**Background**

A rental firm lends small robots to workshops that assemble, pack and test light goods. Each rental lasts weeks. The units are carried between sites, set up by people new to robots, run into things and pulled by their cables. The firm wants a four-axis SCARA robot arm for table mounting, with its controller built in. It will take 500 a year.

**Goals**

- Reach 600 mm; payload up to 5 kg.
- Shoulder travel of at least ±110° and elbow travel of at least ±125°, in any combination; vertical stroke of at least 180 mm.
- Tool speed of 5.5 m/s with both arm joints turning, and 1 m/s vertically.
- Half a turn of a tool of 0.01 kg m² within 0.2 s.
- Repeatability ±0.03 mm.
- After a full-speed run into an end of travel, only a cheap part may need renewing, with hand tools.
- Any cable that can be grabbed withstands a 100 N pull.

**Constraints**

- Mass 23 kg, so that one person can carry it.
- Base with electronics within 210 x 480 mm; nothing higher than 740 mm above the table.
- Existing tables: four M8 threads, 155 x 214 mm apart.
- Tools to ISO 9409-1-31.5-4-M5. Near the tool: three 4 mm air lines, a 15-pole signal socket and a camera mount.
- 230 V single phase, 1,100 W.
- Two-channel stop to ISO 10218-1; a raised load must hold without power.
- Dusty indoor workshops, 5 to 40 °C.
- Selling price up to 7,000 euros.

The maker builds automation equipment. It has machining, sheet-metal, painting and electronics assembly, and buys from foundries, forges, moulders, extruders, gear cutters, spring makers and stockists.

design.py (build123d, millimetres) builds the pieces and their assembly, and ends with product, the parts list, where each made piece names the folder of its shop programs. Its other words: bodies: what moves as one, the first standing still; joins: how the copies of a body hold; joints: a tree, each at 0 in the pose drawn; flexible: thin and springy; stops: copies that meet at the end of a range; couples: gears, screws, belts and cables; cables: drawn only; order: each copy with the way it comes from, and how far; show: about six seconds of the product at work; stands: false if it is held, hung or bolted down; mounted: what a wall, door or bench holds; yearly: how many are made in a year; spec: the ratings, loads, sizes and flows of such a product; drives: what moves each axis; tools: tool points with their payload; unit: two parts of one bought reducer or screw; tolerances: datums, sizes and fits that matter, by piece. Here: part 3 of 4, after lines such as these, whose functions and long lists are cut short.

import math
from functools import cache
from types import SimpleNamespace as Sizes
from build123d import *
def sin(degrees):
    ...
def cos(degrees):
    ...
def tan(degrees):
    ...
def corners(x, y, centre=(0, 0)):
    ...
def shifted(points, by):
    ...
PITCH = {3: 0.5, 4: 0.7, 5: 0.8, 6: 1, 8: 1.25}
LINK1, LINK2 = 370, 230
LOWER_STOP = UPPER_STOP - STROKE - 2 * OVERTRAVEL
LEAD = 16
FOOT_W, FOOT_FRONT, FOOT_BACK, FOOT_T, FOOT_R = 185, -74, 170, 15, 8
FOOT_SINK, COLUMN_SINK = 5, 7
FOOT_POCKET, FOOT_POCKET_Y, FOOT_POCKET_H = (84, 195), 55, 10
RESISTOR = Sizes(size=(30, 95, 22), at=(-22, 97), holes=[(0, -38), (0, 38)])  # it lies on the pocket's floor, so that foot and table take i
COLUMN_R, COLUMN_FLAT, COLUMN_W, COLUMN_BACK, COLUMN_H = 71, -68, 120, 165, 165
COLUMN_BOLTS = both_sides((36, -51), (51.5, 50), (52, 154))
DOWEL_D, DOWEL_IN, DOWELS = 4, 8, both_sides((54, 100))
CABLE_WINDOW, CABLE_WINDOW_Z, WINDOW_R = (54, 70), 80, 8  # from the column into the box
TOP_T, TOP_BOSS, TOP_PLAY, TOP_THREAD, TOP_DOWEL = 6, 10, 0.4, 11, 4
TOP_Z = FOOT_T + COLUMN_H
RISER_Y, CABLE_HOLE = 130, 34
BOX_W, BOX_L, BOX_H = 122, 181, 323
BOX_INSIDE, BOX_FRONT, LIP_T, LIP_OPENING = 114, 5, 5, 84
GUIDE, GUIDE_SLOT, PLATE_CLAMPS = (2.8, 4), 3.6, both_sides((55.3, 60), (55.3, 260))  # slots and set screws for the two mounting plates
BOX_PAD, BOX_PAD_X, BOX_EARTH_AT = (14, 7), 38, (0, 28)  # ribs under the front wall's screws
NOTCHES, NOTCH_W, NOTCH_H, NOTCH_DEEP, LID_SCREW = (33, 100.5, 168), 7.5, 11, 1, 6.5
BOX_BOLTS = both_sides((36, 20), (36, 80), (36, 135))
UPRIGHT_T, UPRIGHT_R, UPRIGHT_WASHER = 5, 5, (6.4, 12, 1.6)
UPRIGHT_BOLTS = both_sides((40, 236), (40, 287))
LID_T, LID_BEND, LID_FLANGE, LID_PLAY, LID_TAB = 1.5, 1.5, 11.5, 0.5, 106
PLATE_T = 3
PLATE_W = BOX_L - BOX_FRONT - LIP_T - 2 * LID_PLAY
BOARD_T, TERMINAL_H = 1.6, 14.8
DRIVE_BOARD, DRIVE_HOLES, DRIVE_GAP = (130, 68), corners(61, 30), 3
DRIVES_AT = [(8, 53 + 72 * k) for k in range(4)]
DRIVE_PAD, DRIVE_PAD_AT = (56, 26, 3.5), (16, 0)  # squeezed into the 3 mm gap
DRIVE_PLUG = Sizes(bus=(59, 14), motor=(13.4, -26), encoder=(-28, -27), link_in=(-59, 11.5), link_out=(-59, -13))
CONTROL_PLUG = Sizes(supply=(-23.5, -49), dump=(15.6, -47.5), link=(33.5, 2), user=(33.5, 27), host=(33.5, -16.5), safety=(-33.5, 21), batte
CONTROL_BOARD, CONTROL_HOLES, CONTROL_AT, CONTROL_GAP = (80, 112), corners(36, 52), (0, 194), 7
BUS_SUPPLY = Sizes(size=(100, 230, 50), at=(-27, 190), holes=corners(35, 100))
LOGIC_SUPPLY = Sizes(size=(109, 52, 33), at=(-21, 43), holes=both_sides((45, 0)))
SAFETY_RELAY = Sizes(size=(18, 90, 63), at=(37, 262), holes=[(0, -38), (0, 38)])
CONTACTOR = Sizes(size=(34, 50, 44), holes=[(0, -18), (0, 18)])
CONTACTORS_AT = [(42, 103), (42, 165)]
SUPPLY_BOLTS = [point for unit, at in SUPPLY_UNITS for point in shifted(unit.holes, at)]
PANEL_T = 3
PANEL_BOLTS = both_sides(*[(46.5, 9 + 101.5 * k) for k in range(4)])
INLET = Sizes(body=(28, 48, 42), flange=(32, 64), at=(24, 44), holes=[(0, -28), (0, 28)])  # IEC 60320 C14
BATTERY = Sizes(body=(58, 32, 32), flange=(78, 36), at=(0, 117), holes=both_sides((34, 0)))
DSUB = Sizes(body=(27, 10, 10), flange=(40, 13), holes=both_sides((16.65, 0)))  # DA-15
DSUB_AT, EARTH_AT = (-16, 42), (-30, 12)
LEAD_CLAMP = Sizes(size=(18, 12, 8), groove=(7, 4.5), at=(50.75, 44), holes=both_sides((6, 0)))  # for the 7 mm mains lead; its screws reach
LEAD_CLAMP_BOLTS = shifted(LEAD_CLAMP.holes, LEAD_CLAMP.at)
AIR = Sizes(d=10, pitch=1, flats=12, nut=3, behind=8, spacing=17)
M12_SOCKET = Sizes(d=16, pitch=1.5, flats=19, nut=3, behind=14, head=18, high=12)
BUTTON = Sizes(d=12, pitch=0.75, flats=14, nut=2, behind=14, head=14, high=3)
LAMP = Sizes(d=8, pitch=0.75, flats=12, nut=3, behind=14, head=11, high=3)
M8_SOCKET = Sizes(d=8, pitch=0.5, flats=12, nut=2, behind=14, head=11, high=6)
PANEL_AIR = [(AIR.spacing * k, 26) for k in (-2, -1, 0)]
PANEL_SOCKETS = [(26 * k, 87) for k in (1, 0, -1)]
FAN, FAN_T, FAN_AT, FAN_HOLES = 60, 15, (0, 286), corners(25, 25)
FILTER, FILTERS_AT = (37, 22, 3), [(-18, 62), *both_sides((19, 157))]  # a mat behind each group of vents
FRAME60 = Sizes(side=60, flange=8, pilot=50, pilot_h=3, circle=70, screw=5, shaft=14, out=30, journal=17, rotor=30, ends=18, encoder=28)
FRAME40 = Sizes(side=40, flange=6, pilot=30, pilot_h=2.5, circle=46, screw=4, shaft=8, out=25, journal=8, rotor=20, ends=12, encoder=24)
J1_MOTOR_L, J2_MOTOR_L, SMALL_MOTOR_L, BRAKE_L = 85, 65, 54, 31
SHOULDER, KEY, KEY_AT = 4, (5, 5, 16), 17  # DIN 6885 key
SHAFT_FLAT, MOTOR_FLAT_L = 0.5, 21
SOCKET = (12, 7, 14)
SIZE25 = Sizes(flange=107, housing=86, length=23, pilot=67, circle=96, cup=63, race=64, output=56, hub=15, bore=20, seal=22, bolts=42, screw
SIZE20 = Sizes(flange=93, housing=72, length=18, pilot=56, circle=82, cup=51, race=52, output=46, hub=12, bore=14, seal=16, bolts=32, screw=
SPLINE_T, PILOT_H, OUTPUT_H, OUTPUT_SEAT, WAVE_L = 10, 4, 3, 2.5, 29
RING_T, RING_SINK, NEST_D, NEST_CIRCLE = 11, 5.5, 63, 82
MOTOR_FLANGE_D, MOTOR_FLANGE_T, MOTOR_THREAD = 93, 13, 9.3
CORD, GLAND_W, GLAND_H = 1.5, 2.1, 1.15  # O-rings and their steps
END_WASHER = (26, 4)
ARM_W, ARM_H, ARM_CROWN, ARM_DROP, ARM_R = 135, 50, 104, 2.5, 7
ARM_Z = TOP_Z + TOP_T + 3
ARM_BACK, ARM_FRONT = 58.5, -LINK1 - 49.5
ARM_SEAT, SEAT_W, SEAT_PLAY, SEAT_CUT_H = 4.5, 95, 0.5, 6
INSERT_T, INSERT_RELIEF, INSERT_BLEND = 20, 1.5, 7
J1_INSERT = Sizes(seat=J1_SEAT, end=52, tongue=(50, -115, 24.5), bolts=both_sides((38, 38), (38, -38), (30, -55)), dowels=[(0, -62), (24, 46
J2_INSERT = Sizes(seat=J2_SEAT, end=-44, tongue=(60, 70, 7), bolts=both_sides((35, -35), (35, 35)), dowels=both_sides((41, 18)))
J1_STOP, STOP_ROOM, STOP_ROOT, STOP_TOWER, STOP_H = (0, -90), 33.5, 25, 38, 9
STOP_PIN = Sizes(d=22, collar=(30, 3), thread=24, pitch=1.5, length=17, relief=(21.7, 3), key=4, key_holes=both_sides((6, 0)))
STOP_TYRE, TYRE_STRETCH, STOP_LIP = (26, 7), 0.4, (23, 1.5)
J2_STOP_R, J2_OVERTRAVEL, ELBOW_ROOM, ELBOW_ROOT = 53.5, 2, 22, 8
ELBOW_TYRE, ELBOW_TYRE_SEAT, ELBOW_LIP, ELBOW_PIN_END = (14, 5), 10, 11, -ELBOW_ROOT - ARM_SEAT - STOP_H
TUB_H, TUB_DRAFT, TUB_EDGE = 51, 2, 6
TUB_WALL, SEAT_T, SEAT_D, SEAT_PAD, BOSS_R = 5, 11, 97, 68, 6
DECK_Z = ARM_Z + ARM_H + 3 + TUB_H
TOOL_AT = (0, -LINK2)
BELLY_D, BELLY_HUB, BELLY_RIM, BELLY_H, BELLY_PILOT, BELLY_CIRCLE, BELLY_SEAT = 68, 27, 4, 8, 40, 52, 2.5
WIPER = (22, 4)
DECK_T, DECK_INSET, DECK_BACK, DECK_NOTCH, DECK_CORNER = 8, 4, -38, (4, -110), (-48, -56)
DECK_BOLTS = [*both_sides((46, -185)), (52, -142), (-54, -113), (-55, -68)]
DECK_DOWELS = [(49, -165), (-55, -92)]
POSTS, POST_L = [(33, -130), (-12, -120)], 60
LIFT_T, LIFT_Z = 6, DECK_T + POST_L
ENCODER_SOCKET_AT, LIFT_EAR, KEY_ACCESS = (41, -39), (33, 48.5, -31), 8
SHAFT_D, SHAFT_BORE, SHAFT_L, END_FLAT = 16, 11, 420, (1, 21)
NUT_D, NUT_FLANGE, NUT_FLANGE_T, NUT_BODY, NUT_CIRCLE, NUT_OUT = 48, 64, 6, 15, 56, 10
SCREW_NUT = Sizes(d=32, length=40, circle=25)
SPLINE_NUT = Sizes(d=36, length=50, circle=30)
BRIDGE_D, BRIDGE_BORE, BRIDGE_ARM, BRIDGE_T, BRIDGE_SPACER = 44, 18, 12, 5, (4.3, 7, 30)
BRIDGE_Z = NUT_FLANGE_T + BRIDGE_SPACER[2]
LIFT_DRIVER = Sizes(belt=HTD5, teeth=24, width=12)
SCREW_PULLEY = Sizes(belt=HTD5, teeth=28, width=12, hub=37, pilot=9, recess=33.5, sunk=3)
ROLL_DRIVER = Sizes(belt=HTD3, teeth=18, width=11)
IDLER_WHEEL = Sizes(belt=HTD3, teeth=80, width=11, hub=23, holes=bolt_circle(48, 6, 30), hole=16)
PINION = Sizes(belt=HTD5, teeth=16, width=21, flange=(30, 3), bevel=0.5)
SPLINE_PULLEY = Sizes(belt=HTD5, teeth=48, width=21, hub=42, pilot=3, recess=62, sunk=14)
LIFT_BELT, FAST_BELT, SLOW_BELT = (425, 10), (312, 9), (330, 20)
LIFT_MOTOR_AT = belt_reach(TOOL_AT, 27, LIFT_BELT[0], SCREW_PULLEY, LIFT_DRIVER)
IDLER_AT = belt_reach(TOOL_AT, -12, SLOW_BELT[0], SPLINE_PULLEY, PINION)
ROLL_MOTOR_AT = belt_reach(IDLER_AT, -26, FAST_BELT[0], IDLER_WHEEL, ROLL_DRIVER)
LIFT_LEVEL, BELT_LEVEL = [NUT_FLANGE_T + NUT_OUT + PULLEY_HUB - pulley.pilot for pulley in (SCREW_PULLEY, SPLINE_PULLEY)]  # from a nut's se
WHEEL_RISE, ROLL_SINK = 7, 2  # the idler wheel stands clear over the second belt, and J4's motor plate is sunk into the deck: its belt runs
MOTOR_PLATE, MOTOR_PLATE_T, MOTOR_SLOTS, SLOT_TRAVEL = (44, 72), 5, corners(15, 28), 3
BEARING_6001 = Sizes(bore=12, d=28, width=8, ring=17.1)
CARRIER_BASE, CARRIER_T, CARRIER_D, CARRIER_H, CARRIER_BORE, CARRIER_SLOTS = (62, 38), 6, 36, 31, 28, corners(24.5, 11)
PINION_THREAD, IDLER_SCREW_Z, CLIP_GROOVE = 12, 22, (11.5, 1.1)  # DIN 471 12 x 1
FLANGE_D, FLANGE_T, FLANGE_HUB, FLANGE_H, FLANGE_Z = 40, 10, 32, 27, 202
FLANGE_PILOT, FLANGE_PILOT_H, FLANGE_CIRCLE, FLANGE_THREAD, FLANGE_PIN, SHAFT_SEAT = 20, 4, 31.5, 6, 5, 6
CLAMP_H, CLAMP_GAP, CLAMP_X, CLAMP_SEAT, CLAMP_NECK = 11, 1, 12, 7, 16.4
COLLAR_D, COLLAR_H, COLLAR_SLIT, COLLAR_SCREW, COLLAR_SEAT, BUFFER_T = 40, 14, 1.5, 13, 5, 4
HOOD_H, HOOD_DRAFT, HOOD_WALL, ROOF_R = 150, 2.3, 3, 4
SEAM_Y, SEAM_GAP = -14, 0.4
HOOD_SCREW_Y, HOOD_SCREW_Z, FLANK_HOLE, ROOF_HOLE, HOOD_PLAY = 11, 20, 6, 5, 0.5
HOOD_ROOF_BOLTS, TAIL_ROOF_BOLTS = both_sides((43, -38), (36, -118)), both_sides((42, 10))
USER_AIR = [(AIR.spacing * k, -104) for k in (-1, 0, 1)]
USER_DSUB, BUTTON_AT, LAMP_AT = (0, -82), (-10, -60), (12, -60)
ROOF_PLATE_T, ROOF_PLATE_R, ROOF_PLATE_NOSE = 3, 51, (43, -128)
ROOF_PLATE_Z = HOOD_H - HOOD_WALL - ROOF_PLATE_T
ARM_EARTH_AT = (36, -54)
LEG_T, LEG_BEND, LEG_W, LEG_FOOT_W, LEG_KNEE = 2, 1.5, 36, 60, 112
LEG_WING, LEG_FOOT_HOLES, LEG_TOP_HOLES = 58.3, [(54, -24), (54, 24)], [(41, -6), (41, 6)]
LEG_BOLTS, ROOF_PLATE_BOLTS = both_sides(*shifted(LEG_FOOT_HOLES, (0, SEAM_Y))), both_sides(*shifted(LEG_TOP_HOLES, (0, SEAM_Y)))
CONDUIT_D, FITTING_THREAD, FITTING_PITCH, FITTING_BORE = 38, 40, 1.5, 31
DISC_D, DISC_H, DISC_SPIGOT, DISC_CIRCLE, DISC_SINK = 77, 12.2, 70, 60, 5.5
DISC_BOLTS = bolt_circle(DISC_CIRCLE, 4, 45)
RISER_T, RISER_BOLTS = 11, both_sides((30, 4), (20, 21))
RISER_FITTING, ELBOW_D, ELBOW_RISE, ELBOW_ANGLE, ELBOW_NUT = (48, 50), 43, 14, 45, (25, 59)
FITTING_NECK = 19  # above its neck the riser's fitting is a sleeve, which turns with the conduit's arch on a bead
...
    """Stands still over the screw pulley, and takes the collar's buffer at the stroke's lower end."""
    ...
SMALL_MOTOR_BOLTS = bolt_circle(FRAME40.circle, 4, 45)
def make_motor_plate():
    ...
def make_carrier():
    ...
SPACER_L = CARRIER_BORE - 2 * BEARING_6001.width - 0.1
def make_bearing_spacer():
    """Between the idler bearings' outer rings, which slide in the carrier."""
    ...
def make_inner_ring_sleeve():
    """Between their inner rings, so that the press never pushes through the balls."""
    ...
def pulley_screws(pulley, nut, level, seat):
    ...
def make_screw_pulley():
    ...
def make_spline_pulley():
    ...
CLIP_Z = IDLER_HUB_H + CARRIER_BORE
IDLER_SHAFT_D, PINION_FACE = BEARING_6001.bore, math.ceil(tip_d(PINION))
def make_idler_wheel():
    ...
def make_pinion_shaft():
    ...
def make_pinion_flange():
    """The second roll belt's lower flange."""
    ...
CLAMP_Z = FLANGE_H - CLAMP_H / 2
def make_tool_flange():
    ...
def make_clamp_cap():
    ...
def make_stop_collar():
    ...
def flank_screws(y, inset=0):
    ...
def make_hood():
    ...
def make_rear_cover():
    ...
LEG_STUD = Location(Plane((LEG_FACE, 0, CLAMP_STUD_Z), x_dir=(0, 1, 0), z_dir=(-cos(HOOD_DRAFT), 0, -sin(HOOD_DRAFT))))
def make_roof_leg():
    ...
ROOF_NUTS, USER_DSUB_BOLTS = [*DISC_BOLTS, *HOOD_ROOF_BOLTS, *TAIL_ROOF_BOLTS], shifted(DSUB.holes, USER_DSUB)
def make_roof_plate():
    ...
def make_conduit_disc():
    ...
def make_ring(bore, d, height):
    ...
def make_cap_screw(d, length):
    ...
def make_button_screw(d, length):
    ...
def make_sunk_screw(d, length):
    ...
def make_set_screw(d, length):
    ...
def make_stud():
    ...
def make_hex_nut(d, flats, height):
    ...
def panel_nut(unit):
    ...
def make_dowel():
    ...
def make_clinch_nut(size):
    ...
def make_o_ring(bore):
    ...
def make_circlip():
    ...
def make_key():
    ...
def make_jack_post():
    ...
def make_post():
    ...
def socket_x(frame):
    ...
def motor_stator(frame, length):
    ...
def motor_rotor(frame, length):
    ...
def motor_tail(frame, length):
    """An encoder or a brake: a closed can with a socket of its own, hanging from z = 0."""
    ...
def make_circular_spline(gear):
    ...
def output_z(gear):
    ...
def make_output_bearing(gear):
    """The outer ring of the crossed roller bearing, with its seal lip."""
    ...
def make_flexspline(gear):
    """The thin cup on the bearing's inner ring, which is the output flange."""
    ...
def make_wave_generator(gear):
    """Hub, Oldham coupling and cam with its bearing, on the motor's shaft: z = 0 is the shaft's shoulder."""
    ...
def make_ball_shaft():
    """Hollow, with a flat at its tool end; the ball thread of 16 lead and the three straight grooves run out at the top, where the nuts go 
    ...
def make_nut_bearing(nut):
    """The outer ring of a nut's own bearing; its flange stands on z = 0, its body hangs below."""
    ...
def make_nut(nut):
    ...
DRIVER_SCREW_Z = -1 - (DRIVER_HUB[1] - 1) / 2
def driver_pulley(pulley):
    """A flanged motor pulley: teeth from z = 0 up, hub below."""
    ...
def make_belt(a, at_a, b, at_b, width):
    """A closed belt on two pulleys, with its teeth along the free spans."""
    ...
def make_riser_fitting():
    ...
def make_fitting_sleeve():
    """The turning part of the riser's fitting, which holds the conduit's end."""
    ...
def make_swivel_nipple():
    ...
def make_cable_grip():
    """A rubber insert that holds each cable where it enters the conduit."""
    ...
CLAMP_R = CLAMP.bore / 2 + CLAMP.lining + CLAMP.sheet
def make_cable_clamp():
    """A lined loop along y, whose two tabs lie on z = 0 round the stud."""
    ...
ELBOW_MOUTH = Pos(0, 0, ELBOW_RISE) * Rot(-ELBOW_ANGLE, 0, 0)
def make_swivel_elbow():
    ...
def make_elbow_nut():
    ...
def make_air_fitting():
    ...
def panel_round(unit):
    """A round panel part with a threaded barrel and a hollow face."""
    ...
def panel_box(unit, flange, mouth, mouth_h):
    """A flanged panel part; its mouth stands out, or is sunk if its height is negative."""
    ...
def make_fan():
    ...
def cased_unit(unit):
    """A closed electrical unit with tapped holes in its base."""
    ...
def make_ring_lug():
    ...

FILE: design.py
def make_filter_mat():
    with BuildPart() as mat:
        Box(*FILTER, align=UP)
    return mat.part


def make_gap_pad():
    with BuildPart() as pad:
        Box(*DRIVE_PAD, align=UP)
    return pad.part


# Where the sub-assemblies stand
TOP = Pos(0, 0, TOP_Z)
RESISTOR_SEAT = Pos(*RESISTOR.at, FOOT_T - FOOT_POCKET_H)
RISER = Pos(0, RISER_Y, TOP_Z + TOP_T)
RISER_SWIVEL = RISER * Pos(0, 0, RISER_T + FITTING_NECK)
BOX = Pos(0, COLUMN_BACK, FOOT_T)
FRONT = BOX * Plane.XZ.location
PANEL = BOX * Plane((0, BOX_L, 0), (-1, 0, 0), (0, 1, 0)).location
PLATE_Y = BOX_FRONT + PLATE_W / 2
DRIVES = BOX * Plane((BOX_INSIDE / 2, PLATE_Y, 0), (0, -1, 0), (-1, 0, 0)).location
SUPPLIES = BOX * Plane((-BOX_INSIDE / 2, PLATE_Y, 0), (0, 1, 0), (1, 0, 0)).location
DRIVE_PLACES = above(DRIVES_AT, PLATE_T + DRIVE_GAP, DRIVES)
CONTROL = PANEL * Pos(*CONTROL_AT, -CONTROL_GAP) * FLIP
INNER = Pos(0, 0, ARM_Z)
OUTER = Pos(0, -LINK1, DECK_Z)
J1_GEAR = Pos(0, 0, TOP_Z - TOP_BOSS - SPLINE_T) * FLIP
J2_GEAR = OUTER * Pos(0, 0, SEAT_T - TUB_H + SPLINE_T)
J1_MOTOR, J2_MOTOR = [gear * Pos(0, 0, RING_T + MOTOR_FLANGE_T) * FLIP * Rot(0, 0, turn) for gear, turn in ((J1_GEAR, 0), (J2_GEAR, 180))]
J3_MOTOR = OUTER * Pos(*LIFT_MOTOR_AT, LIFT_Z + LIFT_T)
J4_MOTOR = OUTER * Pos(*ROLL_MOTOR_AT, DECK_T - ROLL_SINK + MOTOR_PLATE_T) * FLIP
J1_INSERT_AT = INNER * Pos(0, 0, ARM_SEAT)
J2_INSERT_AT = INNER * Pos(*ELBOW_AT, ARM_H - ARM_SEAT) * FLIP
SCREW_SEAT = OUTER * Pos(*TOOL_AT, LIFT_Z + LIFT_T)
SPLINE_SEAT = OUTER * Pos(*TOOL_AT, 0) * FLIP
IDLER = OUTER * Pos(*IDLER_AT, -BELT_LEVEL)
CARRIER = OUTER * Pos(*IDLER_AT, DECK_T)
LIFT_WHEEL = J3_MOTOR * Pos(0, 0, LIFT_LEVEL)
ROLL_WHEEL = OUTER * Pos(*ROLL_MOTOR_AT, WHEEL_RISE + IDLER_WHEEL.width - BELT_LEVEL) * FLIP
ROOF = OUTER * Pos(0, 0, ROOF_PLATE_Z)
SWIVEL = ROOF * Pos(0, 0, ROOF_PLATE_T + DISC_H)
TOOL = Pos(0, -LINK1 - LINK2, FLANGE_Z)
COLLAR = SCREW_SEAT * Pos(0, 0, BRIDGE_Z + BRIDGE_T - LOWER_STOP + BUFFER_T)
PINION_END = IDLER * Pos(0, 0, -PINION.width) * FLIP
ENCODER_SOCKET = OUTER * Pos(*ENCODER_SOCKET_AT, LIFT_Z) * FLIP
SIDEWAYS = Rot(0, 90, 0)
MOTOR_PLATES = [J3_MOTOR, OUTER * Pos(*ROLL_MOTOR_AT, DECK_T - ROLL_SINK)]
SLOT_PLACES = [place for plate in MOTOR_PLATES for place in above(MOTOR_SLOTS, MOTOR_PLATE_T, plate)] + above(CARRIER_SLOTS, CARRIER_T, CARRIER)
HOOD_SCREW_YS = (SEAM_Y - HOOD_SCREW_Y, SEAM_Y + HOOD_SCREW_Y)
EARTH_PLACES = [PANEL * Pos(*EARTH_AT, 0) * FLIP * Rot(0, 0, 180), ROOF * Pos(*ARM_EARTH_AT, 0) * FLIP * Rot(0, 0, 90), FRONT * Pos(*BOX_EARTH_AT, -BOX_FRONT) * FLIP * Rot(0, 0, 180)]
LIDS = [BOX * FLIP, BOX * Pos(0, 0, BOX_H)]
LEGS = [OUTER * Pos(0, SEAM_Y) * Rot(0, 0, turn) for turn in (0, 180)]
CLAMPS = [leg * LEG_STUD * Rot(0, 0, turn) for leg, turn in zip(LEGS, (CLAMP_TILT, 180 - CLAMP_TILT))]

if __name__ == "__main__":
    dowel, key, washer, set_screw = make_dowel(), make_key(), make_ring(4.3, 9, 0.8), make_set_screw(4, 6)
    lid, end_cap, axis_cap, jack_post, roof_leg = make_lid(), make_end_cap(), make_axis_cap(), make_jack_post(), make_roof_leg()
    motor_flange, end_washer, motor_plate, nest_ring = make_motor_flange(), make_end_washer(), make_motor_plate(), make_o_ring(NEST_D)
    drive_board, gap_pad, short_standoff, long_standoff = make_drive_board(), make_gap_pad(), make_ring(3, 4.2, 6), make_ring(3, 4.2, 10)
    contactor, air_fitting, post, ring_lug, stud, filter_mat = cased_unit(CONTACTOR), make_air_fitting(), make_post(), make_ring_lug(), make_stud(), make_filter_mat()
    motor_ring, cable_clamp, bridge_spacer, upright_washer = make_o_ring(FRAME60.pilot), make_cable_clamp(), make_ring(*BRIDGE_SPACER), make_ring(*UPRIGHT_WASHER)
    dsub, round_socket = panel_box(DSUB, 1, rounded((24, 8), 2.5), 5), panel_round(M12_SOCKET)
    inner_ring, outer_ring = make_ring(BEARING_6001.bore, BEARING_6001.ring, BEARING_6001.width), make_ring(BEARING_6001.ring + 0.1, BEARING_6001.d, BEARING_6001.width)
    bearing_places = [CARRIER, CARRIER * Pos(0, 0, BEARING_6001.width + SPACER_L)]
    assembly = Compound(children=[
        Location() * make_foot(),  # Foot-1
        Pos(0, 0, FOOT_T) * make_column(),  # Column-1
        *[place * dowel for place in above(DOWELS, FOOT_T - DOWEL_IN)],  # Foot dowel
        *[place * make_cap_screw(6, 20) for place in below(COLUMN_BOLTS, COLUMN_SINK)],  # Foot screw
        RESISTOR_SEAT * cased_unit(RESISTOR),  # Braking resistor-1
        *[place * make_sunk_screw(3, 10) for place in below(RESISTOR_BOLTS, 0)],  # Resistor screw
        *[place * dowel for place in below(DOWELS, TOP_DOWEL, TOP)],  # Top plate dowel
        TOP * make_top_plate(),  # Top plate-1
        *[place * make_sunk_screw(6, 16) for place in above(COLUMN_BOLTS, TOP_T, TOP)],  # Top plate screw
        RISER * make_riser_disc(),  # Riser disc-1
        *[place * make_cap_screw(4, 12) for place in above(RISER_BOLTS, RISER_T - DISC_SINK, RISER)],  # Riser screw
        RISER * Pos(0, 0, RISER_T) * make_riser_fitting(),  # Conduit fitting-1
        RISER_SWIVEL * make_fitting_sleeve(),  # Fitting sleeve-1
        RISER * Pos(0, 0, RISER_T + GRIP_L) * make_cable_grip(),  # Cable grip-1
        J1_GEAR * make_circular_spline(SIZE25),  # J1 circular spline-1
        J1_GEAR * make_output_bearing(SIZE25),  # J1 crossed roller bearing-1
        J1_GEAR * make_flexspline(SIZE25),  # J1 flexspline-1
        J1_MOTOR * Pos(0, 0, SHOULDER) * make_wave_generator(SIZE25),  # J1 wave generator-1
        J1_GEAR * Pos(0, 0, GLAND_H / 2) * make_o_ring(SIZE25.pilot),  # Shoulder O-ring-1
        J1_GEAR * make_shoulder_flange(),  # Shoulder flange-1
        *[place * make_cap_screw(5, 25) for place in above(gear_bolts(SIZE25), RING_T - RING_SINK, J1_GEAR)],  # J1 reducer screw
        J1_GEAR * Pos(0, 0, RING_T - GLAND_H / 2) * nest_ring,  # Flange O-ring-1
        J1_GEAR * Pos(0, 0, RING_T) * motor_flange,  # Motor flange-1
        *[place * make_cap_screw(5, 20) for place in above(NEST_BOLTS, RING_T + MOTOR_FLANGE_T, J1_GEAR)],  # J1 flange screw
        J1_MOTOR * motor_stator(FRAME60, J1_MOTOR_L),  # J1 motor stator-1
        J1_MOTOR * motor_rotor(FRAME60, J1_MOTOR_L),  # J1 motor rotor-1
        J1_MOTOR * Pos(0, 0, -J1_MOTOR_L) * motor_tail(FRAME60, FRAME60.encoder),  # J1 encoder-1
        *[place * make_cap_screw(5, 16) for place in below(MOTOR_BOLTS, -FRAME60.flange, J1_MOTOR)],  # J1 motor screw
        *[motor * Pos(0, 0, GLAND_H / 2) * motor_ring for motor in (J1_MOTOR, J2_MOTOR)],  # Motor O-ring
        *[motor * Pos(FRAME60.shaft / 2 - 0.5, 0, KEY_AT) * key for motor in (J1_MOTOR, J2_MOTOR)],  # Key
        *[motor * Pos(0, 0, SHOULDER + WAVE_L) * end_washer for motor in (J1_MOTOR, J2_MOTOR)],  # End washer
        *[motor * Pos(0, 0, SHOULDER + WAVE_L + END_WASHER[1]) * make_button_screw(5, 16) for motor in (J1_MOTOR, J2_MOTOR)],  # End screw with thread lock
        BOX * make_box_body(),  # Box body-1
        *[place * make_cap_screw(5, 14) for place in below(BOX_BOLTS, -BOX_PAD[1], FRONT)],  # Box screw
        FRONT * make_upright(),  # Upright plate-1
        *[place * upright_washer for place in above(UPRIGHT_BOLTS, UPRIGHT_T, FRONT)],  # Upright washer
        *[place * make_button_screw(6, 16) for place in above(UPRIGHT_BOLTS, UPRIGHT_T + UPRIGHT_WASHER[2], FRONT)],  # Upright screw
        *[place * lid for place in LIDS],  # Box lid
        *[frame * place * FLIP * make_clinch_nut(3) for frame in LIDS for side in (1, -1) for place in lid_holes(side, LID_X - LID_T / 2)],  # Lid nut
        *[BOX * place * make_sunk_screw(3, 6) for z in (LID_SCREW, BOX_H - LID_SCREW) for side in (1, -1) for place in lid_screws(side, z)],  # Lid screw
        DRIVES * make_drive_plate(),  # Drive plate-1
        *[place * short_standoff for place in above(DRIVE_BOLTS, 0, DRIVES)],  # Drive standoff
        *[place * Pos(*DRIVE_PAD_AT, -DRIVE_GAP) * gap_pad for place in DRIVE_PLACES],  # Thermal pad
        *[place * drive_board for place in DRIVE_PLACES],  # Servo drive board
        *[place * make_button_screw(3, 6) for place in above(DRIVE_BOLTS, PLATE_T + DRIVE_GAP + BOARD_T, DRIVES)],  # Drive board screw
        SUPPLIES * make_supply_plate(),  # Supply plate-1
        SUPPLIES * Pos(*BUS_SUPPLY.at, PLATE_T) * cased_unit(BUS_SUPPLY),  # Motor supply-1
        SUPPLIES * Pos(*LOGIC_SUPPLY.at, PLATE_T) * cased_unit(LOGIC_SUPPLY),  # Logic supply-1
        SUPPLIES * Pos(*SAFETY_RELAY.at, PLATE_T) * cased_unit(SAFETY_RELAY),  # Safety relay-1
        *[place * contactor for place in above(CONTACTORS_AT, PLATE_T, SUPPLIES)],  # Contactor
        *[place * make_sunk_screw(3, 8) for place in below(SUPPLY_BOLTS, 0, SUPPLIES)],  # Supply screw
        *[place * make_set_screw(3, 5) for place in above(PLATE_CLAMPS, -2 * LID_PLAY, PANEL)],  # Plate clamp screw
        PANEL * make_rear_panel(),  # Rear panel-1

        *[place * make_button_screw(4, 8) for place in above(PANEL_BOLTS, PANEL_T, PANEL)],  # Panel screw
        *[place * filter_mat for place in below(FILTERS_AT, 0, PANEL)],  # Filter mat
        PANEL * Pos(*LEAD_CLAMP.at, PANEL_T) * make_lead_clamp(),  # Lead clamp-1
        *[place * make_cap_screw(3, 16) for place in above(LEAD_CLAMP_BOLTS, PANEL_T + LEAD_CLAMP.size[2], PANEL)],  # Lead clamp screw
        *[place * long_standoff for place in below(CONTROL_BOLTS, PANEL_T, PANEL)],  # Control standoff
        CONTROL * make_control_board(),  # Control board-1
        *[place * make_button_screw(3, 6) for place in above(CONTROL_HOLES, BOARD_T, CONTROL)],  # Control board screw
        PANEL * Pos(*INLET.at, PANEL_T) * panel_box(INLET, 2.5, rounded((24, 17), 3, (0, -12)), -16),  # Mains inlet-1
        PANEL * Pos(*BATTERY.at, PANEL_T) * panel_box(BATTERY, 2.5, rounded((54, 30), 2), 2),  # Encoder battery-1
        *[place * dsub for place in (PANEL * Pos(*DSUB_AT, PANEL_T), ROOF * Pos(*USER_DSUB, ROOF_PLATE_T))],  # User socket
        *[place * make_button_screw(3, 6) for place in above(PANEL_UNIT_BOLTS[:4], PANEL_T + 2.5, PANEL)],  # Panel part screw
        *[place * jack_post for place in above(PANEL_UNIT_BOLTS[4:], PANEL_T + 1, PANEL) + above(USER_DSUB_BOLTS, ROOF_PLATE_T + 1, ROOF)],  # Jack post
        PANEL * Pos(*PANEL_SOCKETS[0], PANEL_T) * round_socket,  # Safety socket-1
        PANEL * Pos(*PANEL_SOCKETS[1], PANEL_T) * round_socket,  # Host socket-1
        PANEL * Pos(*PANEL_SOCKETS[2], PANEL_T) * round_socket,  # Panel socket-1
        *[place * air_fitting for place in above(PANEL_AIR, PANEL_T, PANEL) + above(USER_AIR, ROOF_PLATE_T, ROOF)],  # Air fitting
        *[place * panel_nut(M12_SOCKET) for place in below(PANEL_SOCKETS, 0, PANEL)],  # Socket nut
        *[place * panel_nut(AIR) for place in below(PANEL_AIR, 0, PANEL) + below(USER_AIR, 0, ROOF)],  # Air fitting nut
        PANEL * Pos(*FAN_AT, 0) * FLIP * make_fan(),  # Fan-1
        *[place * make_button_screw(3, 8) for place in below(FAN_BOLTS, -5, PANEL)],  # Fan screw
        *[place * ring_lug for place in EARTH_PLACES],  # Earth lug
        *[place * Pos(0, 0, -wall) * stud for place, wall in zip(EARTH_PLACES, (PANEL_T, ROOF_PLATE_T, BOX_FRONT))],  # Earth stud
        *[place * Pos(0, 0, 0.8) * make_hex_nut(4, 7, 3.2) for place in EARTH_PLACES],  # Earth nut
        INNER * make_inner_arm(),  # Inner arm-1
        J1_INSERT_AT * make_shoulder_insert(),  # Shoulder insert-1
        J2_INSERT_AT * make_elbow_insert(),  # Elbow insert-1
        J1_INSERT_AT * Pos(0, 0, OUTPUT_SEAT + GLAND_H / 2) * make_o_ring(SIZE25.seal),  # J1 output O-ring-1
        J2_INSERT_AT * Pos(0, 0, OUTPUT_SEAT + GLAND_H / 2) * make_o_ring(SIZE20.seal),  # J2 output O-ring-1
        *[place * make_sunk_screw(6, 16) for place in below(J1_INSERT.bolts, -ARM_SEAT, J1_INSERT_AT) + below(J2_INSERT.bolts, -ARM_SEAT, J2_INSERT_AT)],  # Insert screw
        *[place * dowel for place in above(J1_INSERT.dowels, -ARM_SEAT, J1_INSERT_AT) + above(J2_INSERT.dowels, -ARM_SEAT, J2_INSERT_AT)],  # Insert dowel
        *[place * make_cap_screw(8, 30) for place in above(output_bolts(SIZE25), INSERT_T, J1_INSERT_AT)],  # J1 output screw
        *[place * make_cap_screw(6, 25) for place in above(output_bolts(SIZE20), INSERT_T, J2_INSERT_AT)],  # J2 output screw
        INNER * Plane.XZ.offset(-ARM_BACK).location * end_cap,  # End cap-1
        INNER * Plane((0, ARM_FRONT, 0), (-1, 0, 0), (0, 1, 0)).location * end_cap,  # End cap-2
        *[place * make_sunk_screw(3, 12) for place in below(CAP_BOLTS, 0, INNER)],  # End cap screw
        *[place * axis_cap for place in above([(0, 0)], ARM_H, INNER) + below([ELBOW_AT], 0, INNER)],  # Axis cap
        INNER * Pos(*J1_STOP, STOP_ROOT) * make_stop_pin(),  # Stop pin-1
        INNER * Pos(*J1_STOP, STOP_LIP[1] - STOP_H) * make_ring(STOP_PIN.d - TYRE_STRETCH, *STOP_TYRE),  # Stop buffer-1
        J2_INSERT_AT * Pos(*J2_STOP, ELBOW_ROOT) * make_elbow_stop_pin(),  # Elbow stop pin-1
        J2_INSERT_AT * Pos(*J2_STOP, ELBOW_ROOT + ELBOW_TYRE_Z) * make_ring(ELBOW_TYRE_SEAT - TYRE_STRETCH, *ELBOW_TYRE),  # Elbow stop buffer-1
        OUTER * make_outer_arm(),  # Outer arm-1
        J2_GEAR * make_circular_spline(SIZE20),  # J2 circular spline-1
        J2_GEAR * make_output_bearing(SIZE20),  # J2 crossed roller bearing-1
        J2_GEAR * make_flexspline(SIZE20),  # J2 flexspline-1
        J2_MOTOR * Pos(0, 0, SHOULDER) * make_wave_generator(SIZE20),  # J2 wave generator-1
        J2_GEAR * Pos(0, 0, GLAND_H / 2) * make_o_ring(SIZE20.pilot),  # Elbow O-ring-1
        J2_GEAR * make_elbow_flange(),  # Elbow flange-1
        *[place * make_cap_screw(5, 25) for place in above(gear_bolts(SIZE20), RING_T - RING_SINK, J2_GEAR)],  # J2 reducer screw
        J2_GEAR * Pos(0, 0, RING_T - GLAND_H / 2) * nest_ring,  # Flange O-ring-2
        J2_GEAR * Pos(0, 0, RING_T) * motor_flange,  # Motor flange-2
        *[place * make_cap_screw(5, 20) for place in above(NEST_BOLTS, RING_T + MOTOR_FLANGE_T, J2_GEAR)],  # J2 flange screw
        J2_MOTOR * motor_stator(FRAME60, J2_MOTOR_L),  # J2 motor stator-1
        J2_MOTOR * motor_rotor(FRAME60, J2_MOTOR_L),  # J2 motor rotor-1
        J2_MOTOR * Pos(0, 0, -J2_MOTOR_L) * motor_tail(FRAME60, FRAME60.encoder),  # J2 encoder-1
        *[place * make_cap_screw(5, 16) for place in below(MOTOR_BOLTS, -FRAME60.flange, J2_MOTOR)],  # J2 motor screw
        OUTER * Pos(*TOOL_AT, -TUB_H) * make_shaft_boss(),  # Shaft boss-1
        *[place * make_cap_screw(3, 8) for place in below(BELLY_BOLTS, -TUB_H - BELLY_SEAT, OUTER)],  # Shaft boss screw
        OUTER * Pos(*TOOL_AT, -TUB_H - BELLY_H - 1) * make_ring(SHAFT_D + 0.2, *WIPER),  # Lower buffer-1
        OUTER * make_deck(),  # Deck-1
        *[place * dowel for place in above(DECK_DOWELS, -DOWEL_IN, OUTER)],  # Deck dowel
        *[place * make_cap_screw(5, 16) for place in above(DECK_BOLTS, DECK_T, OUTER)],  # Deck screw
        OUTER * Pos(*TOOL_AT, DECK_T) * make_nut_housing(),  # Nut housing-1
        *[place * post for place in above(POSTS, DECK_T, OUTER)],  # Post
        OUTER * Pos(0, 0, LIFT_Z) * make_lift_plate(),  # Lift plate-1
        *[place * make_cap_screw(5, 16) for place in above(POSTS, LIFT_Z + LIFT_T, OUTER)],  # Post screw
        ENCODER_SOCKET * panel_round(M8_SOCKET),  # Encoder socket-1
        OUTER * Pos(*ENCODER_SOCKET_AT, LIFT_Z + LIFT_T) * panel_nut(M8_SOCKET),  # Encoder socket nut-1
        SCREW_SEAT * make_nut_bearing(SCREW_NUT),  # Screw nut bearing-1
        SCREW_SEAT * make_nut(SCREW_NUT),  # Screw nut-1
        SPLINE_SEAT * make_nut_bearing(SPLINE_NUT),  # Spline nut bearing-1
        SPLINE_SEAT * make_nut(SPLINE_NUT),  # Spline nut-1
        *[place * make_cap_screw(4, 20) for place in above(NUT_BOLTS[::2], NUT_FLANGE_T, SCREW_SEAT) + above(NUT_BOLTS, NUT_FLANGE_T, SPLINE_SEAT)],  # Nut flange screw
        *[place * bridge_spacer for place in above(BRIDGE_BOLTS, NUT_FLANGE_T, SCREW_SEAT)],  # Bridge spacer
        SCREW_SEAT * Pos(0, 0, BRIDGE_Z) * make_stop_bridge(),  # Stop bridge-1
        *[place * make_cap_screw(4, 55) for place in above(BRIDGE_BOLTS, BRIDGE_Z + BRIDGE_T, SCREW_SEAT)],  # Bridge screw
        SCREW_SEAT * Pos(0, 0, LIFT_LEVEL) * make_screw_pulley(),  # Screw pulley-1
        SPLINE_SEAT * Pos(0, 0, BELT_LEVEL) * make_spline_pulley(),  # Spline pulley-1
        *[place * make_cap_screw(4, 12) for place in pulley_screws(SCREW_PULLEY, SCREW_NUT, LIFT_LEVEL, SCREW_SEAT)],  # Lift pulley screw with thread lock
        *[place * make_cap_screw(4, 16) for place in pulley_screws(SPLINE_PULLEY, SPLINE_NUT, BELT_LEVEL, SPLINE_SEAT)],  # Pulley screw with thread lock
        *[place * motor_plate for place in MOTOR_PLATES],  # Motor plate
        J3_MOTOR * motor_stator(FRAME40, SMALL_MOTOR_L),  # J3 motor stator-1
        J3_MOTOR * motor_rotor(FRAME40, SMALL_MOTOR_L),  # J3 motor rotor-1
        J3_MOTOR * Pos(0, 0, -SMALL_MOTOR_L) * motor_tail(FRAME40, BRAKE_L),  # J3 brake-1
        J3_MOTOR * Pos(0, 0, -SMALL_MOTOR_L - BRAKE_L) * motor_tail(FRAME40, FRAME40.encoder),  # J3 encoder-1
        J4_MOTOR * motor_stator(FRAME40, SMALL_MOTOR_L),  # J4 motor stator-1
        J4_MOTOR * motor_rotor(FRAME40, SMALL_MOTOR_L),  # J4 motor rotor-1
        J4_MOTOR * Pos(0, 0, -SMALL_MOTOR_L) * motor_tail(FRAME40, BRAKE_L),  # J4 brake-1
        J4_MOTOR * Pos(0, 0, -SMALL_MOTOR_L - BRAKE_L) * motor_tail(FRAME40, FRAME40.encoder),  # J4 encoder-1
        *[place * make_cap_screw(4, 10) for motor in (J3_MOTOR, J4_MOTOR) for place in below(SMALL_MOTOR_BOLTS, -FRAME40.flange, motor)],  # Small motor screw
        LIFT_WHEEL * driver_pulley(LIFT_DRIVER),  # Lift motor pulley-1
        ROLL_WHEEL * driver_pulley(ROLL_DRIVER),  # Roll motor pulley-1
        *[wheel * Pos(FRAME40.shaft / 2 - SHAFT_FLAT + 6, 0, DRIVER_SCREW_Z) * SIDEWAYS * set_screw for wheel in (LIFT_WHEEL, ROLL_WHEEL)],  # Set screw with thread lock
        IDLER * Pos(IDLER_SHAFT_D / 2 - SHAFT_FLAT + 6, 0, IDLER_SCREW_Z) * SIDEWAYS * make_set_screw(5, 6),  # Hub screw with thread lock-1
        *[place * washer for place in SLOT_PLACES],  # Slot washer
        *[place * Pos(0, 0, 0.8) * make_cap_screw(4, 12) for place in SLOT_PLACES],  # Slot screw
        CARRIER * make_carrier(),  # Idler carrier-1
        *[place * outer_ring for place in bearing_places],  # Idler bearing outer ring
        *[place * inner_ring for place in bearing_places],  # Idler bearing inner ring
        CARRIER * Pos(0, 0, BEARING_6001.width) * make_bearing_spacer(),  # Bearing spacer-1
        CARRIER * Pos(0, 0, BEARING_6001.width) * make_inner_ring_sleeve(),  # Inner ring sleeve-1
        IDLER * make_pinion_shaft(),  # Pinion shaft-1
        IDLER * make_idler_wheel(),  # Idler wheel-1
        IDLER * Pos(0, 0, CLIP_Z) * make_circlip(),  # Circlip-1
        PINION_END * make_pinion_flange(),  # Pinion flange-1
        PINION_END * Pos(0, 0, PINION.flange[1]) * make_sunk_screw(4, 12),  # Pinion screw with thread lock-1
        OUTER * Pos(0, 0, LIFT_Z + LIFT_T + LIFT_LEVEL + 1) * make_belt(SCREW_PULLEY, TOOL_AT, LIFT_DRIVER, LIFT_MOTOR_AT, LIFT_BELT[1]),  # Lift belt-1
        OUTER * Pos(0, 0, WHEEL_RISE + 1 - BELT_LEVEL) * make_belt(IDLER_WHEEL, IDLER_AT, ROLL_DRIVER, ROLL_MOTOR_AT, FAST_BELT[1]),  # First roll belt-1
        OUTER * Pos(0, 0, -BELT_LEVEL - (PINION.width + SLOW_BELT[1]) / 2) * make_belt(SPLINE_PULLEY, TOOL_AT, PINION, IDLER_AT, SLOW_BELT[1]),  # Second roll belt-1
        TOOL * Pos(0, 0, SHAFT_SEAT) * make_ball_shaft(),  # Ball screw spline shaft-1
        TOOL * make_tool_flange(),  # Tool flange-1
        TOOL * Pos(0, 0, CLAMP_Z) * make_clamp_cap(),  # Clamp cap-1
        *[TOOL * place * make_cap_screw(4, 12) for place in facing([(x, -CLAMP_SEAT, CLAMP_Z) for x in (CLAMP_X, -CLAMP_X)], (0, -1, 0))],  # Clamp screw
        TOOL * facing([(0, SHAFT_D / 2 - END_FLAT[0] + 6, CLAMP_Z)], (0, 1, 0))[0] * make_set_screw(5, 6),  # Hub screw with thread lock-2
        COLLAR * make_stop_collar(),  # Stop collar-1
        COLLAR * facing([(COLLAR_SCREW, -COLLAR_SEAT, COLLAR_H / 2)], (0, -1, 0))[0] * make_cap_screw(4, 12),  # Collar screw-1
        COLLAR * Pos(0, 0, -BUFFER_T) * make_ring(SHAFT_D - 0.4, COLLAR_D, BUFFER_T),  # Upper buffer-1
        *[place * roof_leg for place in LEGS],  # Roof leg
        *[place * make_clinch_nut(3) for leg in LEGS for place in below(LEG_TOP_HOLES, ROOF_PLATE_Z - LEG_T, leg)],  # Leg nut
        *[OUTER * place * FLIP * make_clinch_nut(5) for y in HOOD_SCREW_YS for place in flank_screws(y, HOOD_WALL + 0.1 + LEG_T)],  # Clinch nut
        *[place * make_cap_screw(4, 10) for place in above(LEG_BOLTS, LEG_T, OUTER)],  # Leg screw with thread lock
        *[leg * LEG_STUD * Pos(0, 0, -LEG_T) * stud for leg in LEGS],  # Clamp stud
        *[place * cable_clamp for place in CLAMPS],  # Cable clamp
        *[place * Pos(0, 0, 2 * CLAMP.sheet) * make_hex_nut(4, 7, 3.2) for place in CLAMPS],  # Clamp nut with thread lock
        ROOF * make_roof_plate(),  # Roof plate-1
        *[place * make_clinch_nut(4) for place in below(ROOF_NUTS, 0, ROOF)],  # Roof nut
        *[place * make_sunk_screw(3, 8) for place in above(ROOF_PLATE_BOLTS, ROOF_PLATE_T, ROOF)],  # Roof plate screw
        ROOF * Pos(*BUTTON_AT, ROOF_PLATE_T) * panel_round(BUTTON),  # Brake release button-1
        ROOF * Pos(*BUTTON_AT, 0) * FLIP * panel_nut(BUTTON),  # Button nut-1
        ROOF * Pos(*LAMP_AT, ROOF_PLATE_T) * panel_round(LAMP),  # Power lamp-1
        ROOF * Pos(*LAMP_AT, 0) * FLIP * panel_nut(LAMP),  # Lamp nut-1
        OUTER * make_hood(),  # Hood-1
        OUTER * make_rear_cover(),  # Rear cover-1
        *[OUTER * place * make_button_screw(5, 8) for y in HOOD_SCREW_YS for place in flank_screws(y)],  # Hood screw
        *[place * make_button_screw(4, 8) for place in above(HOOD_ROOF_BOLTS + TAIL_ROOF_BOLTS, HOOD_H, OUTER)],  # Roof screw
        ROOF * Pos(0, 0, ROOF_PLATE_T) * make_conduit_disc(),  # Conduit disc-1
        *[place * make_cap_screw(4, 12) for place in above(DISC_BOLTS, -DISC_SINK, SWIVEL)],  # Disc screw
        SWIVEL * make_swivel_nipple(),  # Swivel nipple-1
        SWIVEL * make_swivel_elbow(),  # Swivel elbow-1
        SWIVEL * ELBOW_MOUTH * make_elbow_nut(),  # Elbow nut-1
    ])


def copies(name, first, last=None):
    """Names of copies: 1 to first, or first to last."""
    return [f"{name}-{k}" for k in (range(first, last + 1) if last else range(1, first + 1))]


def one(*names):
    return [name + "-1" for name in names]


def made(name, material, finish, **more):
    return {name: {"folder": name.lower().replace(" ", "_"), "material": material, "finish": finish, **more}}


def standard(what, *names):
    return {name: {"bought": what, **({"finish": "stainless steel"} if what.startswith(("ISO7380", "ISO10642")) else {})} for name in names}


def part(name, what, grams, finish="steel", material="steel", threads=()):
    return {name: {"bought": what, "grams": grams, "finish": finish, "material": material, **({"threads": list(threads)} if threads else {})}}


def female(d, points, start, end):
    return [{"male": False, "d": d, "pitch": PITCH[d], "from": [x, y, start], "to": [x, y, end]} for x, y in points]


def male(d, pitch, length):
    return [{"male": True, "d": d, "pitch": pitch, "from": [0, 0, 0], "to": [0, 0, -length]}]


def pin_thread(pin):
    return [{"male": True, "d": pin.thread, "pitch": pin.pitch, "from": [0, 0, pin.relief[1]], "to": [0, 0, pin.length]}]


def servo(axis, frame, rating, fitted, grams):
    what = f"{axis} servo motor {frame.side} mm, {rating}, 48 V winding of 0.09 N m/A for 5,000 rpm, with {fitted} and 17-bit absolute encoder"
    return {
        **part(f"{axis} motor stator", what, grams[0], "black paint", "aluminium"),
        **part(f"{axis} motor rotor", what, grams[1], threads=female(5, [(0, 0)], frame.out, frame.out - 12) if frame is FRAME60 else ()),
        **part(f"{axis} encoder", what, grams[2], "dark red plastic", "PBT-GF30"),
        **(part(f"{axis} brake", what, grams[3], "dark grey paint") if len(grams) > 3 else {}),
    }


def reducer(axis, gear, size, grams):
    what = f"strain wave reducer size {size}, ratio {gear.ratio}:1, with crossed roller bearing and Oldham hub"
    return {
        **part(f"{axis} circular spline", what, grams[0]),
        **part(f"{axis} crossed roller bearing", what, grams[1]),
        **part(f"{axis} flexspline", what, grams[2], threads=female(gear.screw, output_bolts(gear), output_z(gear), output_z(gear) + gear.thread)),
        **part(f"{axis} wave generator", what, grams[3]),
    }


def cased(name, what, unit, grams, finish):
    return part(name, what, grams, finish, "aluminium", female(3, unit.holes, 0, 6))


def panel_part(name, nut, what, unit, grams, finish):
    """A part for a round hole in a panel, and its nut."""
    thread = f"M{unit.d} x {unit.pitch}"
    return {
        **part(name, f"{what}, {thread} barrel", grams, finish, "brass", male(unit.d, unit.pitch, unit.behind)),
        **part(nut, f"thin panel nut {thread}", round(unit.flats * unit.nut / 25, 1), "chrome", "brass", [{"male": False, "d": unit.d, "pitch": unit.pitch, "from": [0, 0, 0], "to": [0, 0, unit.nut]}]),
    }


def pilot(d, z, size):
    return {"at": [d / 2, 0, z], "size": size}


def put(names, way=None, travel=40, **more):
    return {"put": names, **({"from": list(way), "travel": travel} if way else {}), **more}


def group(name, *steps):
    return {"group": name, "steps": list(steps)}


def hinge(name, on, moves, frame, **more):
    return {"name": name, "type": "hinge", "on": on, "moves": moves, "at": list(frame.position), "axis": [0, 0, 1], **more}


def motor_group(axis, k, toward):
    """A motor with its flange and wave generator; toward is the way its shaft points."""
    back = [-v for v in toward]
    return group(
        f"{axis} motor", put(one(f"{axis} motor stator", f"{axis} motor rotor", f"{axis} encoder")), put([f"Motor O-ring-{k}"], toward), put([f"Motor flange-{k}"], toward), put(copies(f"{axis} motor screw", 4), back, 130),
        put([f"Key-{k}"], toward, 30, path=[[3.2, 0, 0], [0, 0, 30 * toward[2]]]), put(one(f"{axis} wave generator"), toward), put([f"End washer-{k}"], toward), put([f"End screw with thread lock-{k}"], toward),
    )


ABOVE, BELOW, RIGHT, LEFT, BEHIND, AHEAD = (0, 0, 1), (0, 0, -1), (1, 0, 0), (-1, 0, 0), (0, 1, 0), (0, -1, 0)
FLANKS = [(side * cos(HOOD_DRAFT), 0, sin(HOOD_DRAFT)) for side in (1, -1)]
PROFILE, PLATE, SHEET = "aluminium 6063-T6", "aluminium 6061-T6", "aluminium 5052-H32"
SILVER, BLUE, WHITE = "#d2d2d2 paint", "#0a5fae paint", "#e2e2e2 plastic"
BALL_SET = f"ball screw spline {SHAFT_D} mm, lead {LEAD}, {SHAFT_L} long, with two rotary nuts"
BRAKE = "spring-applied brake 24 V 0.32 N m"
STRAIGHT_FITTING = "straight swivel conduit fitting M40 x 1.5, for 38 mm conduit"
ELBOW_FITTING = "swivel conduit elbow 45 degrees, M40 x 1.5, for 38 mm conduit"


def spot(frame, at, z=0):
    return (frame * Pos(*at, z)).position


def laid(body, d, *turns, radii=()):
    """Points and directions of a cable that runs straight between its turns; it bends at the radii given, and after them at 3.6 diameters or more."""
    turns = [Vector(turn) for turn in turns]
    ways = [(b - a).normalized() for a, b in zip(turns, turns[1:])]
    points = [(turns[0], ways[0])]
    for turn, before, after, radius in zip(turns[1:], ways, ways[1:], [*radii, *[3.6 * d] * len(turns)]):
        setback = max(radius * tan(before.get_angle(after) / 2), 1.2 * d)
        if (turn - before * setback - points[-1][0]).dot(before) > 3:
            points.append((turn - before * setback, before))
        points.append((turn + after * setback, after))
    points[-1:] = [points[-1]] * ((turns[-1] - points[-1][0]).dot(ways[-1]) > 1) + [(turns[-1], ways[-1])]
    return [[body, [round(v, 1) for v in point], [round(v, 3) for v in way]] for point, way in points]


def along(path, across=0, out=0):
    """A path in the arm's middle plane, offset sideways and outward."""
    return [[body, [across, y + out * sin(slope), z + out * cos(slope)], [0, -cos(slope), sin(slope)]] for body, y, z, slope in path]


def arch_turn(j1):
    """How far the conduit's arch swings about the riser at this angle of J1."""
    return round(math.degrees(math.atan2(LINK1 * sin(j1), RISER_Y + LINK1 * cos(j1))))


def lead(d, colour, *turns, body="base"):
    return {"d": d, "finish": colour + " plastic", "through": laid(body, d, *turns)}


def arm_lead(lane, colour, in_box, beyond, radii=(FLEX_R, FLEX_R)):
    """From the box through the column's window, up the conduit in its lane, and down through the swivel, where the first of the turns in the arm lies under its lane."""
    across, out, d = lane
    level, riser = FOOT_T + CABLE_WINDOW_Z + 1.5 * out, RISER_Y + out
    first = laid("base", d, *in_box, (0.8 * across + 13, COLUMN_BACK + 30, level), (across, riser, level), (across, riser, TOP_Z - 10))
    last = laid("outer arm", d, (across, -LINK1 - out, ELBOW_PATH[-1][2]), spot(OUTER, (across, -out), KNEE_Z), *beyond, radii=radii)[1:]
    return {"d": d, "finish": colour + " plastic", "through": first + along(HARNESS_PATH + ELBOW_PATH, across, out) + last}


def loop(seat, out, *points):
    """A slack loop's rear turn, the turn that lies so far beyond its clamp, and further ones in the outer arm."""
    clamp, x, z = seat
    ring = CLAMPS[clamp] * Pos(CLAMP.reach + x, 0, CLAMP_R + z)
    return [spot(ring, (0, y * (-1, 1)[clamp])) for y in (LOOP_BACK, -out)] + [spot(OUTER, point[:2], point[2]) for point in points]


def fed_lead(name, colour, in_box, out, points, end):
    return arm_lead(getattr(LANES, name), colour, in_box, loop(getattr(SEATS, name), out, *points) + end[::-1])


def from_drive(k, plug, lane):
    start = spot(DRIVE_PLACES[k], plug, BOARD_T + (TERMINAL_H if plug == DRIVE_PLUG.motor else 0))
    return [start, (lane, start.Y, start.Z)]


def from_control(plug, reach, aside=0):
    start = spot(CONTROL, (plug[0] + aside, plug[1]), BOARD_T)
    return [start, start - (0, reach, 0)]


def from_brakes(aside):
    """From the brake plug, and down behind the safety relay."""
    start, turn = from_control(CONTROL_PLUG.brake, 24, aside)
    return [start, turn, turn + (12, 0, -45)]


def from_panel(at, behind, reach):
    return [spot(PANEL, at, PANEL_T - behind), spot(PANEL, at, PANEL_T - behind - reach)]


def from_unit(unit, at, aside, reach):
    return [spot(SUPPLIES, shifted([aside], at)[0], PLATE_T + unit.size[2] + rise) for rise in (0, reach)]


def from_roof(at, behind, reach):
    return [spot(ROOF, at, ROOF_PLATE_T - behind - drop) for drop in (0, reach)]


def from_motor(motor, x, z, frame, way, reach):
    """Out of a motor's socket, by the face that looks this way."""
    middle = spot(motor, (x, frame.side / 2 + SOCKET[1] / 2), z)
    start = middle + Vector(*[u * size / 2 for u, size in zip(way, SOCKET)])
    return [start, start + Vector(way) * reach]


NUT_PLACES = [spot(SWIVEL * ELBOW_MOUTH, (0, 0), reach) for reach in (ELBOW_NUT[1] + 2, ELBOW_NUT[0] + 14, ELBOW_BEND * tan(ELBOW_ANGLE / 2))]
ARCH_PATH = [
    ("base", 87, 353, 51), ("inner arm", -50, 504, 45), ("inner arm", -190, 566, 0),
    *[("conduit elbow", point.Y, point.Z, -ELBOW_ANGLE) for point in NUT_PLACES[:2]],
]
# The conduit's end turns with the sleeve; the harness inside it stands still in the grip
CONDUIT_PATH, HARNESS_PATH = [[(body, RISER_Y, z, 90) for z in (223, 252)] + ARCH_PATH for body in ("conduit sleeve", "base")]
ELBOW_PATH = [("conduit elbow", NUT_PLACES[2].Y, NUT_PLACES[2].Z, -ELBOW_ANGLE), ("conduit elbow", -LINK1, SWIVEL.position.Z + ELBOW_RISE - ELBOW_BEND * tan(ELBOW_ANGLE / 2), -90)]
POWER_LANE, SIGNAL_LANE, BUS_LANE = 11, 20, 12  # x of the cable runs between supplies and drives

SMALL_POWER_Z, BRAKE_Z, SMALL_SIGNAL_Z = SOCKET[2] - SMALL_MOTOR_L, -SMALL_MOTOR_L - BRAKE_L / 2, -SMALL_MOTOR_L - BRAKE_L - FRAME40.encoder / 2
J1_POWER = from_motor(J1_MOTOR, socket_x(FRAME60), SOCKET[2] - J1_MOTOR_L, FRAME60, BEHIND, 60)
J1_SIGNAL = from_motor(J1_MOTOR, -socket_x(FRAME60), -J1_MOTOR_L - FRAME60.encoder / 2, FRAME60, ABOVE, 40)
J2_POWER = from_motor(J2_MOTOR, socket_x(FRAME60), SOCKET[2] - J2_MOTOR_L, FRAME60, AHEAD, 17)
J2_SIGNAL = from_motor(J2_MOTOR, -socket_x(FRAME60), -J2_MOTOR_L - FRAME60.encoder / 2, FRAME60, LEFT, 14)
J3_POWER, J3_BRAKE = from_motor(J3_MOTOR, 0, SMALL_POWER_Z, FRAME40, BEHIND, 6), from_motor(J3_MOTOR, 0, BRAKE_Z, FRAME40, RIGHT, 11)
J3_SIGNAL = from_motor(J3_MOTOR, 0, SMALL_SIGNAL_Z, FRAME40, RIGHT, 16)
SOCKET_LEAD, SOCKET_PLUG = [[spot(ENCODER_SOCKET, (0, 0), z) for z in ends] for ends in ((M8_SOCKET.high / 2, 26), (-M8_SOCKET.behind, -M8_SOCKET.behind - 19))]
J4_POWER, J4_BRAKE = from_motor(J4_MOTOR, 0, SMALL_POWER_Z, FRAME40, LEFT, 16), from_motor(J4_MOTOR, 0, BRAKE_Z, FRAME40, LEFT, 12)
J4_SIGNAL = from_motor(J4_MOTOR, 0, SMALL_SIGNAL_Z, FRAME40, LEFT, 23)
PANEL_EARTH, ARM_EARTH, BOX_EARTH = [[spot(place, (x, 0), z) for x, z in ((11, 0.8), (20, 9))] for place in EARTH_PLACES]
INLET_END, SUPPLY_END = spot(PANEL, INLET.at, PANEL_T - INLET.body[2]), spot(SUPPLIES, shifted([(BUS_SUPPLY.size[0] / 2, -BUS_SUPPLY.size[1] / 2)], BUS_SUPPLY.at)[0])
LOGIC_END, CONTACTOR_END, RELAY_END = [spot(SUPPLIES, at).Y + unit.size[0] / 2 for unit, at in ((LOGIC_SUPPLY, LOGIC_SUPPLY.at), (CONTACTOR, CONTACTORS_AT[0]), (SAFETY_RELAY, SAFETY_RELAY.at))]
CONTACTOR_Z = [[spot(SUPPLIES, at).Z + side * CONTACTOR.size[1] / 2 for side in (-1, 1)] for at in CONTACTORS_AT]
MAINS_Y, DUMP_PINS = INLET_END.Y - 14, corners(2.85, 2.85, CONTROL_PLUG.dump)
RESISTOR_LEADS = [[spot(RESISTOR_SEAT, (x, RESISTOR.size[1] / 2 - 5), RESISTOR.size[2] + rise) for rise in (0, reach)] for x, reach in ((10, 38), (5, 38), (0, 43))]
MAINS_CORES, PAIR = [("brown", -5), ("blue", 0)], [("red", -1.25), ("black", 1.25)]

# Rails:
#   230 V, 5 A, 12 A peak: fused and switched inlet to the logic supply, and through two contactors in series, which stand right over it, to the motor supply, whose soft start charges the bus;
#     earth to the motor supply and to studs on the rear panel, the box body and the outer arm's roof plate. No extra-low-voltage lead comes within 10 of a mains core
#   48 V, 21 A, 50 A peak: motor supply to four servo drives (XT60 plugs, 25 A fuses) and to the brake chopper on the control board, which a comparator switches, and which takes 1,080 W at 54 V
#   24 V, 2.5 A: logic supply to the control board (2.5 A fuse), and by the link (24 V, CAN, two enables, battery) from drive to drive, in at J4 and out at J5
#     What leaves the box has a resettable fuse: 1.1 A for the arm's brakes, button and lamp, 0.35 A for user I/O and the mode switch. The controller runs from 24 or 48 V, whichever is there
#   3.6 V: battery, through control board, link and drives, to the four absolute encoders
# Loads:
#   J1 motor (14 A, 27 A peak, 38.5 V at 5,000 rpm) and encoder: their flying leads pass the column's window to drive 1, plugs J2 (two 23 A contacts a phase) and J3
#   J2 (7 A, 18 A peak), J3 and J4 (3.6 A, 11 A peak) motors and encoders: drives 2 to 4, plugs J2 and J3, through the conduit; J3's encoder by the socket on the lift plate
#   J3 and J4 brakes (0.53 A, switched on their plus side), the release button across their switch, and the lamp: control board J5, through the conduit
#   Stop button and guard or enabling switch, two channels each, and reset: safety socket to the safety relay; mode switch: safety socket to control board J3
#     The relay's three contacts (J3) feed one contactor's coil each (J4) and the brakes; it closes again only on a reset, and only if both mirror contacts show open contactors
#     The controller can switch these off, but not on. When they open a ramp starts; 0.3 s later each drive's own gates short its motor, as they do if its processor hangs
#   Braking resistor, in the foot: control board J10; its thermal switch is in series with the first contactor's coil
#   Fan: control board J6; user I/O: J7 to the 8-pole socket; host: J8 to the host socket; battery: J9
#   User signals and three air tubes: from the rear panel straight to the roof
CABLES = [
    {"d": CONDUIT_D, "finish": "#262626 plastic", "through": along(CONDUIT_PATH)},
    *[lead(3, colour, INLET_END + (x, 0, -10), (INLET_END.X + x - 4, LOGIC_END, INLET_END.Z - 10)) for colour, x in MAINS_CORES],
    *[lead(3, colour, INLET_END + (x, 0, 14), *[(INLET_END.X + x, MAINS_Y, z) for z in (INLET_END.Z + 14, CONTACTOR_Z[0][0])]) for colour, x in MAINS_CORES],
    *[lead(3, colour, *[(INLET_END.X + x, MAINS_Y, z) for z in (CONTACTOR_Z[0][1], CONTACTOR_Z[1][0])]) for colour, x in MAINS_CORES],
    *[lead(3, colour, *[(INLET_END.X + x, y, CONTACTOR_Z[1][1] + rise) for y, rise in ((MAINS_Y, 0), (MAINS_Y, 11), (SUPPLY_END.Y, 11))]) for colour, x in MAINS_CORES],
    lead(3, "yellow", INLET_END + (9, 0, 16), *[(INLET_END.X + 9, SUPPLY_END.Y - 8, z) for z in (INLET_END.Z + 16, SUPPLY_END.Z)]),
    lead(3, "yellow", INLET_END + (8, 0, -18), INLET_END + (8, -13, -18), (10, 296, 36), *PANEL_EARTH[::-1]),
    lead(3, "yellow", *PANEL_EARTH, (16, 300, 32), (20, 220, 38), *BOX_EARTH[::-1]),
    *[lead(4, colour, *from_unit(BUS_SUPPLY, BUS_SUPPLY.at, (x, 16 + 5 * k), 16), *from_drive(k, shifted([(0, y)], DRIVE_PLUG.bus)[0], BUS_LANE)[::-1])
      for colour, x, y in (("red", 25, 3.6), ("black", 35, -3.6)) for k in range(4)],
    *[lead(3, colour, *from_unit(BUS_SUPPLY, BUS_SUPPLY.at, (40, y), reach), *from_control(pin, 40)[::-1]) for colour, y, reach, pin in (("red", -54, 17, DUMP_PINS[1]), ("black", -60, 22, DUMP_PINS[0]))],
    *[lead(3, "white", *from_control(pin, reach), (1, 267, z), (x, 176, 66), *end[::-1]) for pin, reach, x, z, end in zip(DUMP_PINS[2:], (34, 18), (-9, -14), (87, 82), RESISTOR_LEADS)],
    lead(2.5, "white", *from_unit(CONTACTOR, CONTACTORS_AT[0], (0, -10), 10), (-3, 275, 82), (-10, 247, 80), *RESISTOR_LEADS[2][::-1]),
    lead(4, "grey", *from_unit(LOGIC_SUPPLY, LOGIC_SUPPLY.at, (40, -4), 19), (6, 303, 129), (4, 317, 156), *from_control(CONTROL_PLUG.supply, 13)[::-1]),
    lead(4, "violet", *from_control(CONTROL_PLUG.link, 23), (22, 312, 260), *from_drive(3, DRIVE_PLUG.link_in, 22)[::-1]),
    *[lead(4, "violet", *from_drive(k + 1, DRIVE_PLUG.link_out, 26), *from_drive(k, DRIVE_PLUG.link_in, 26)[::-1]) for k in range(3)],
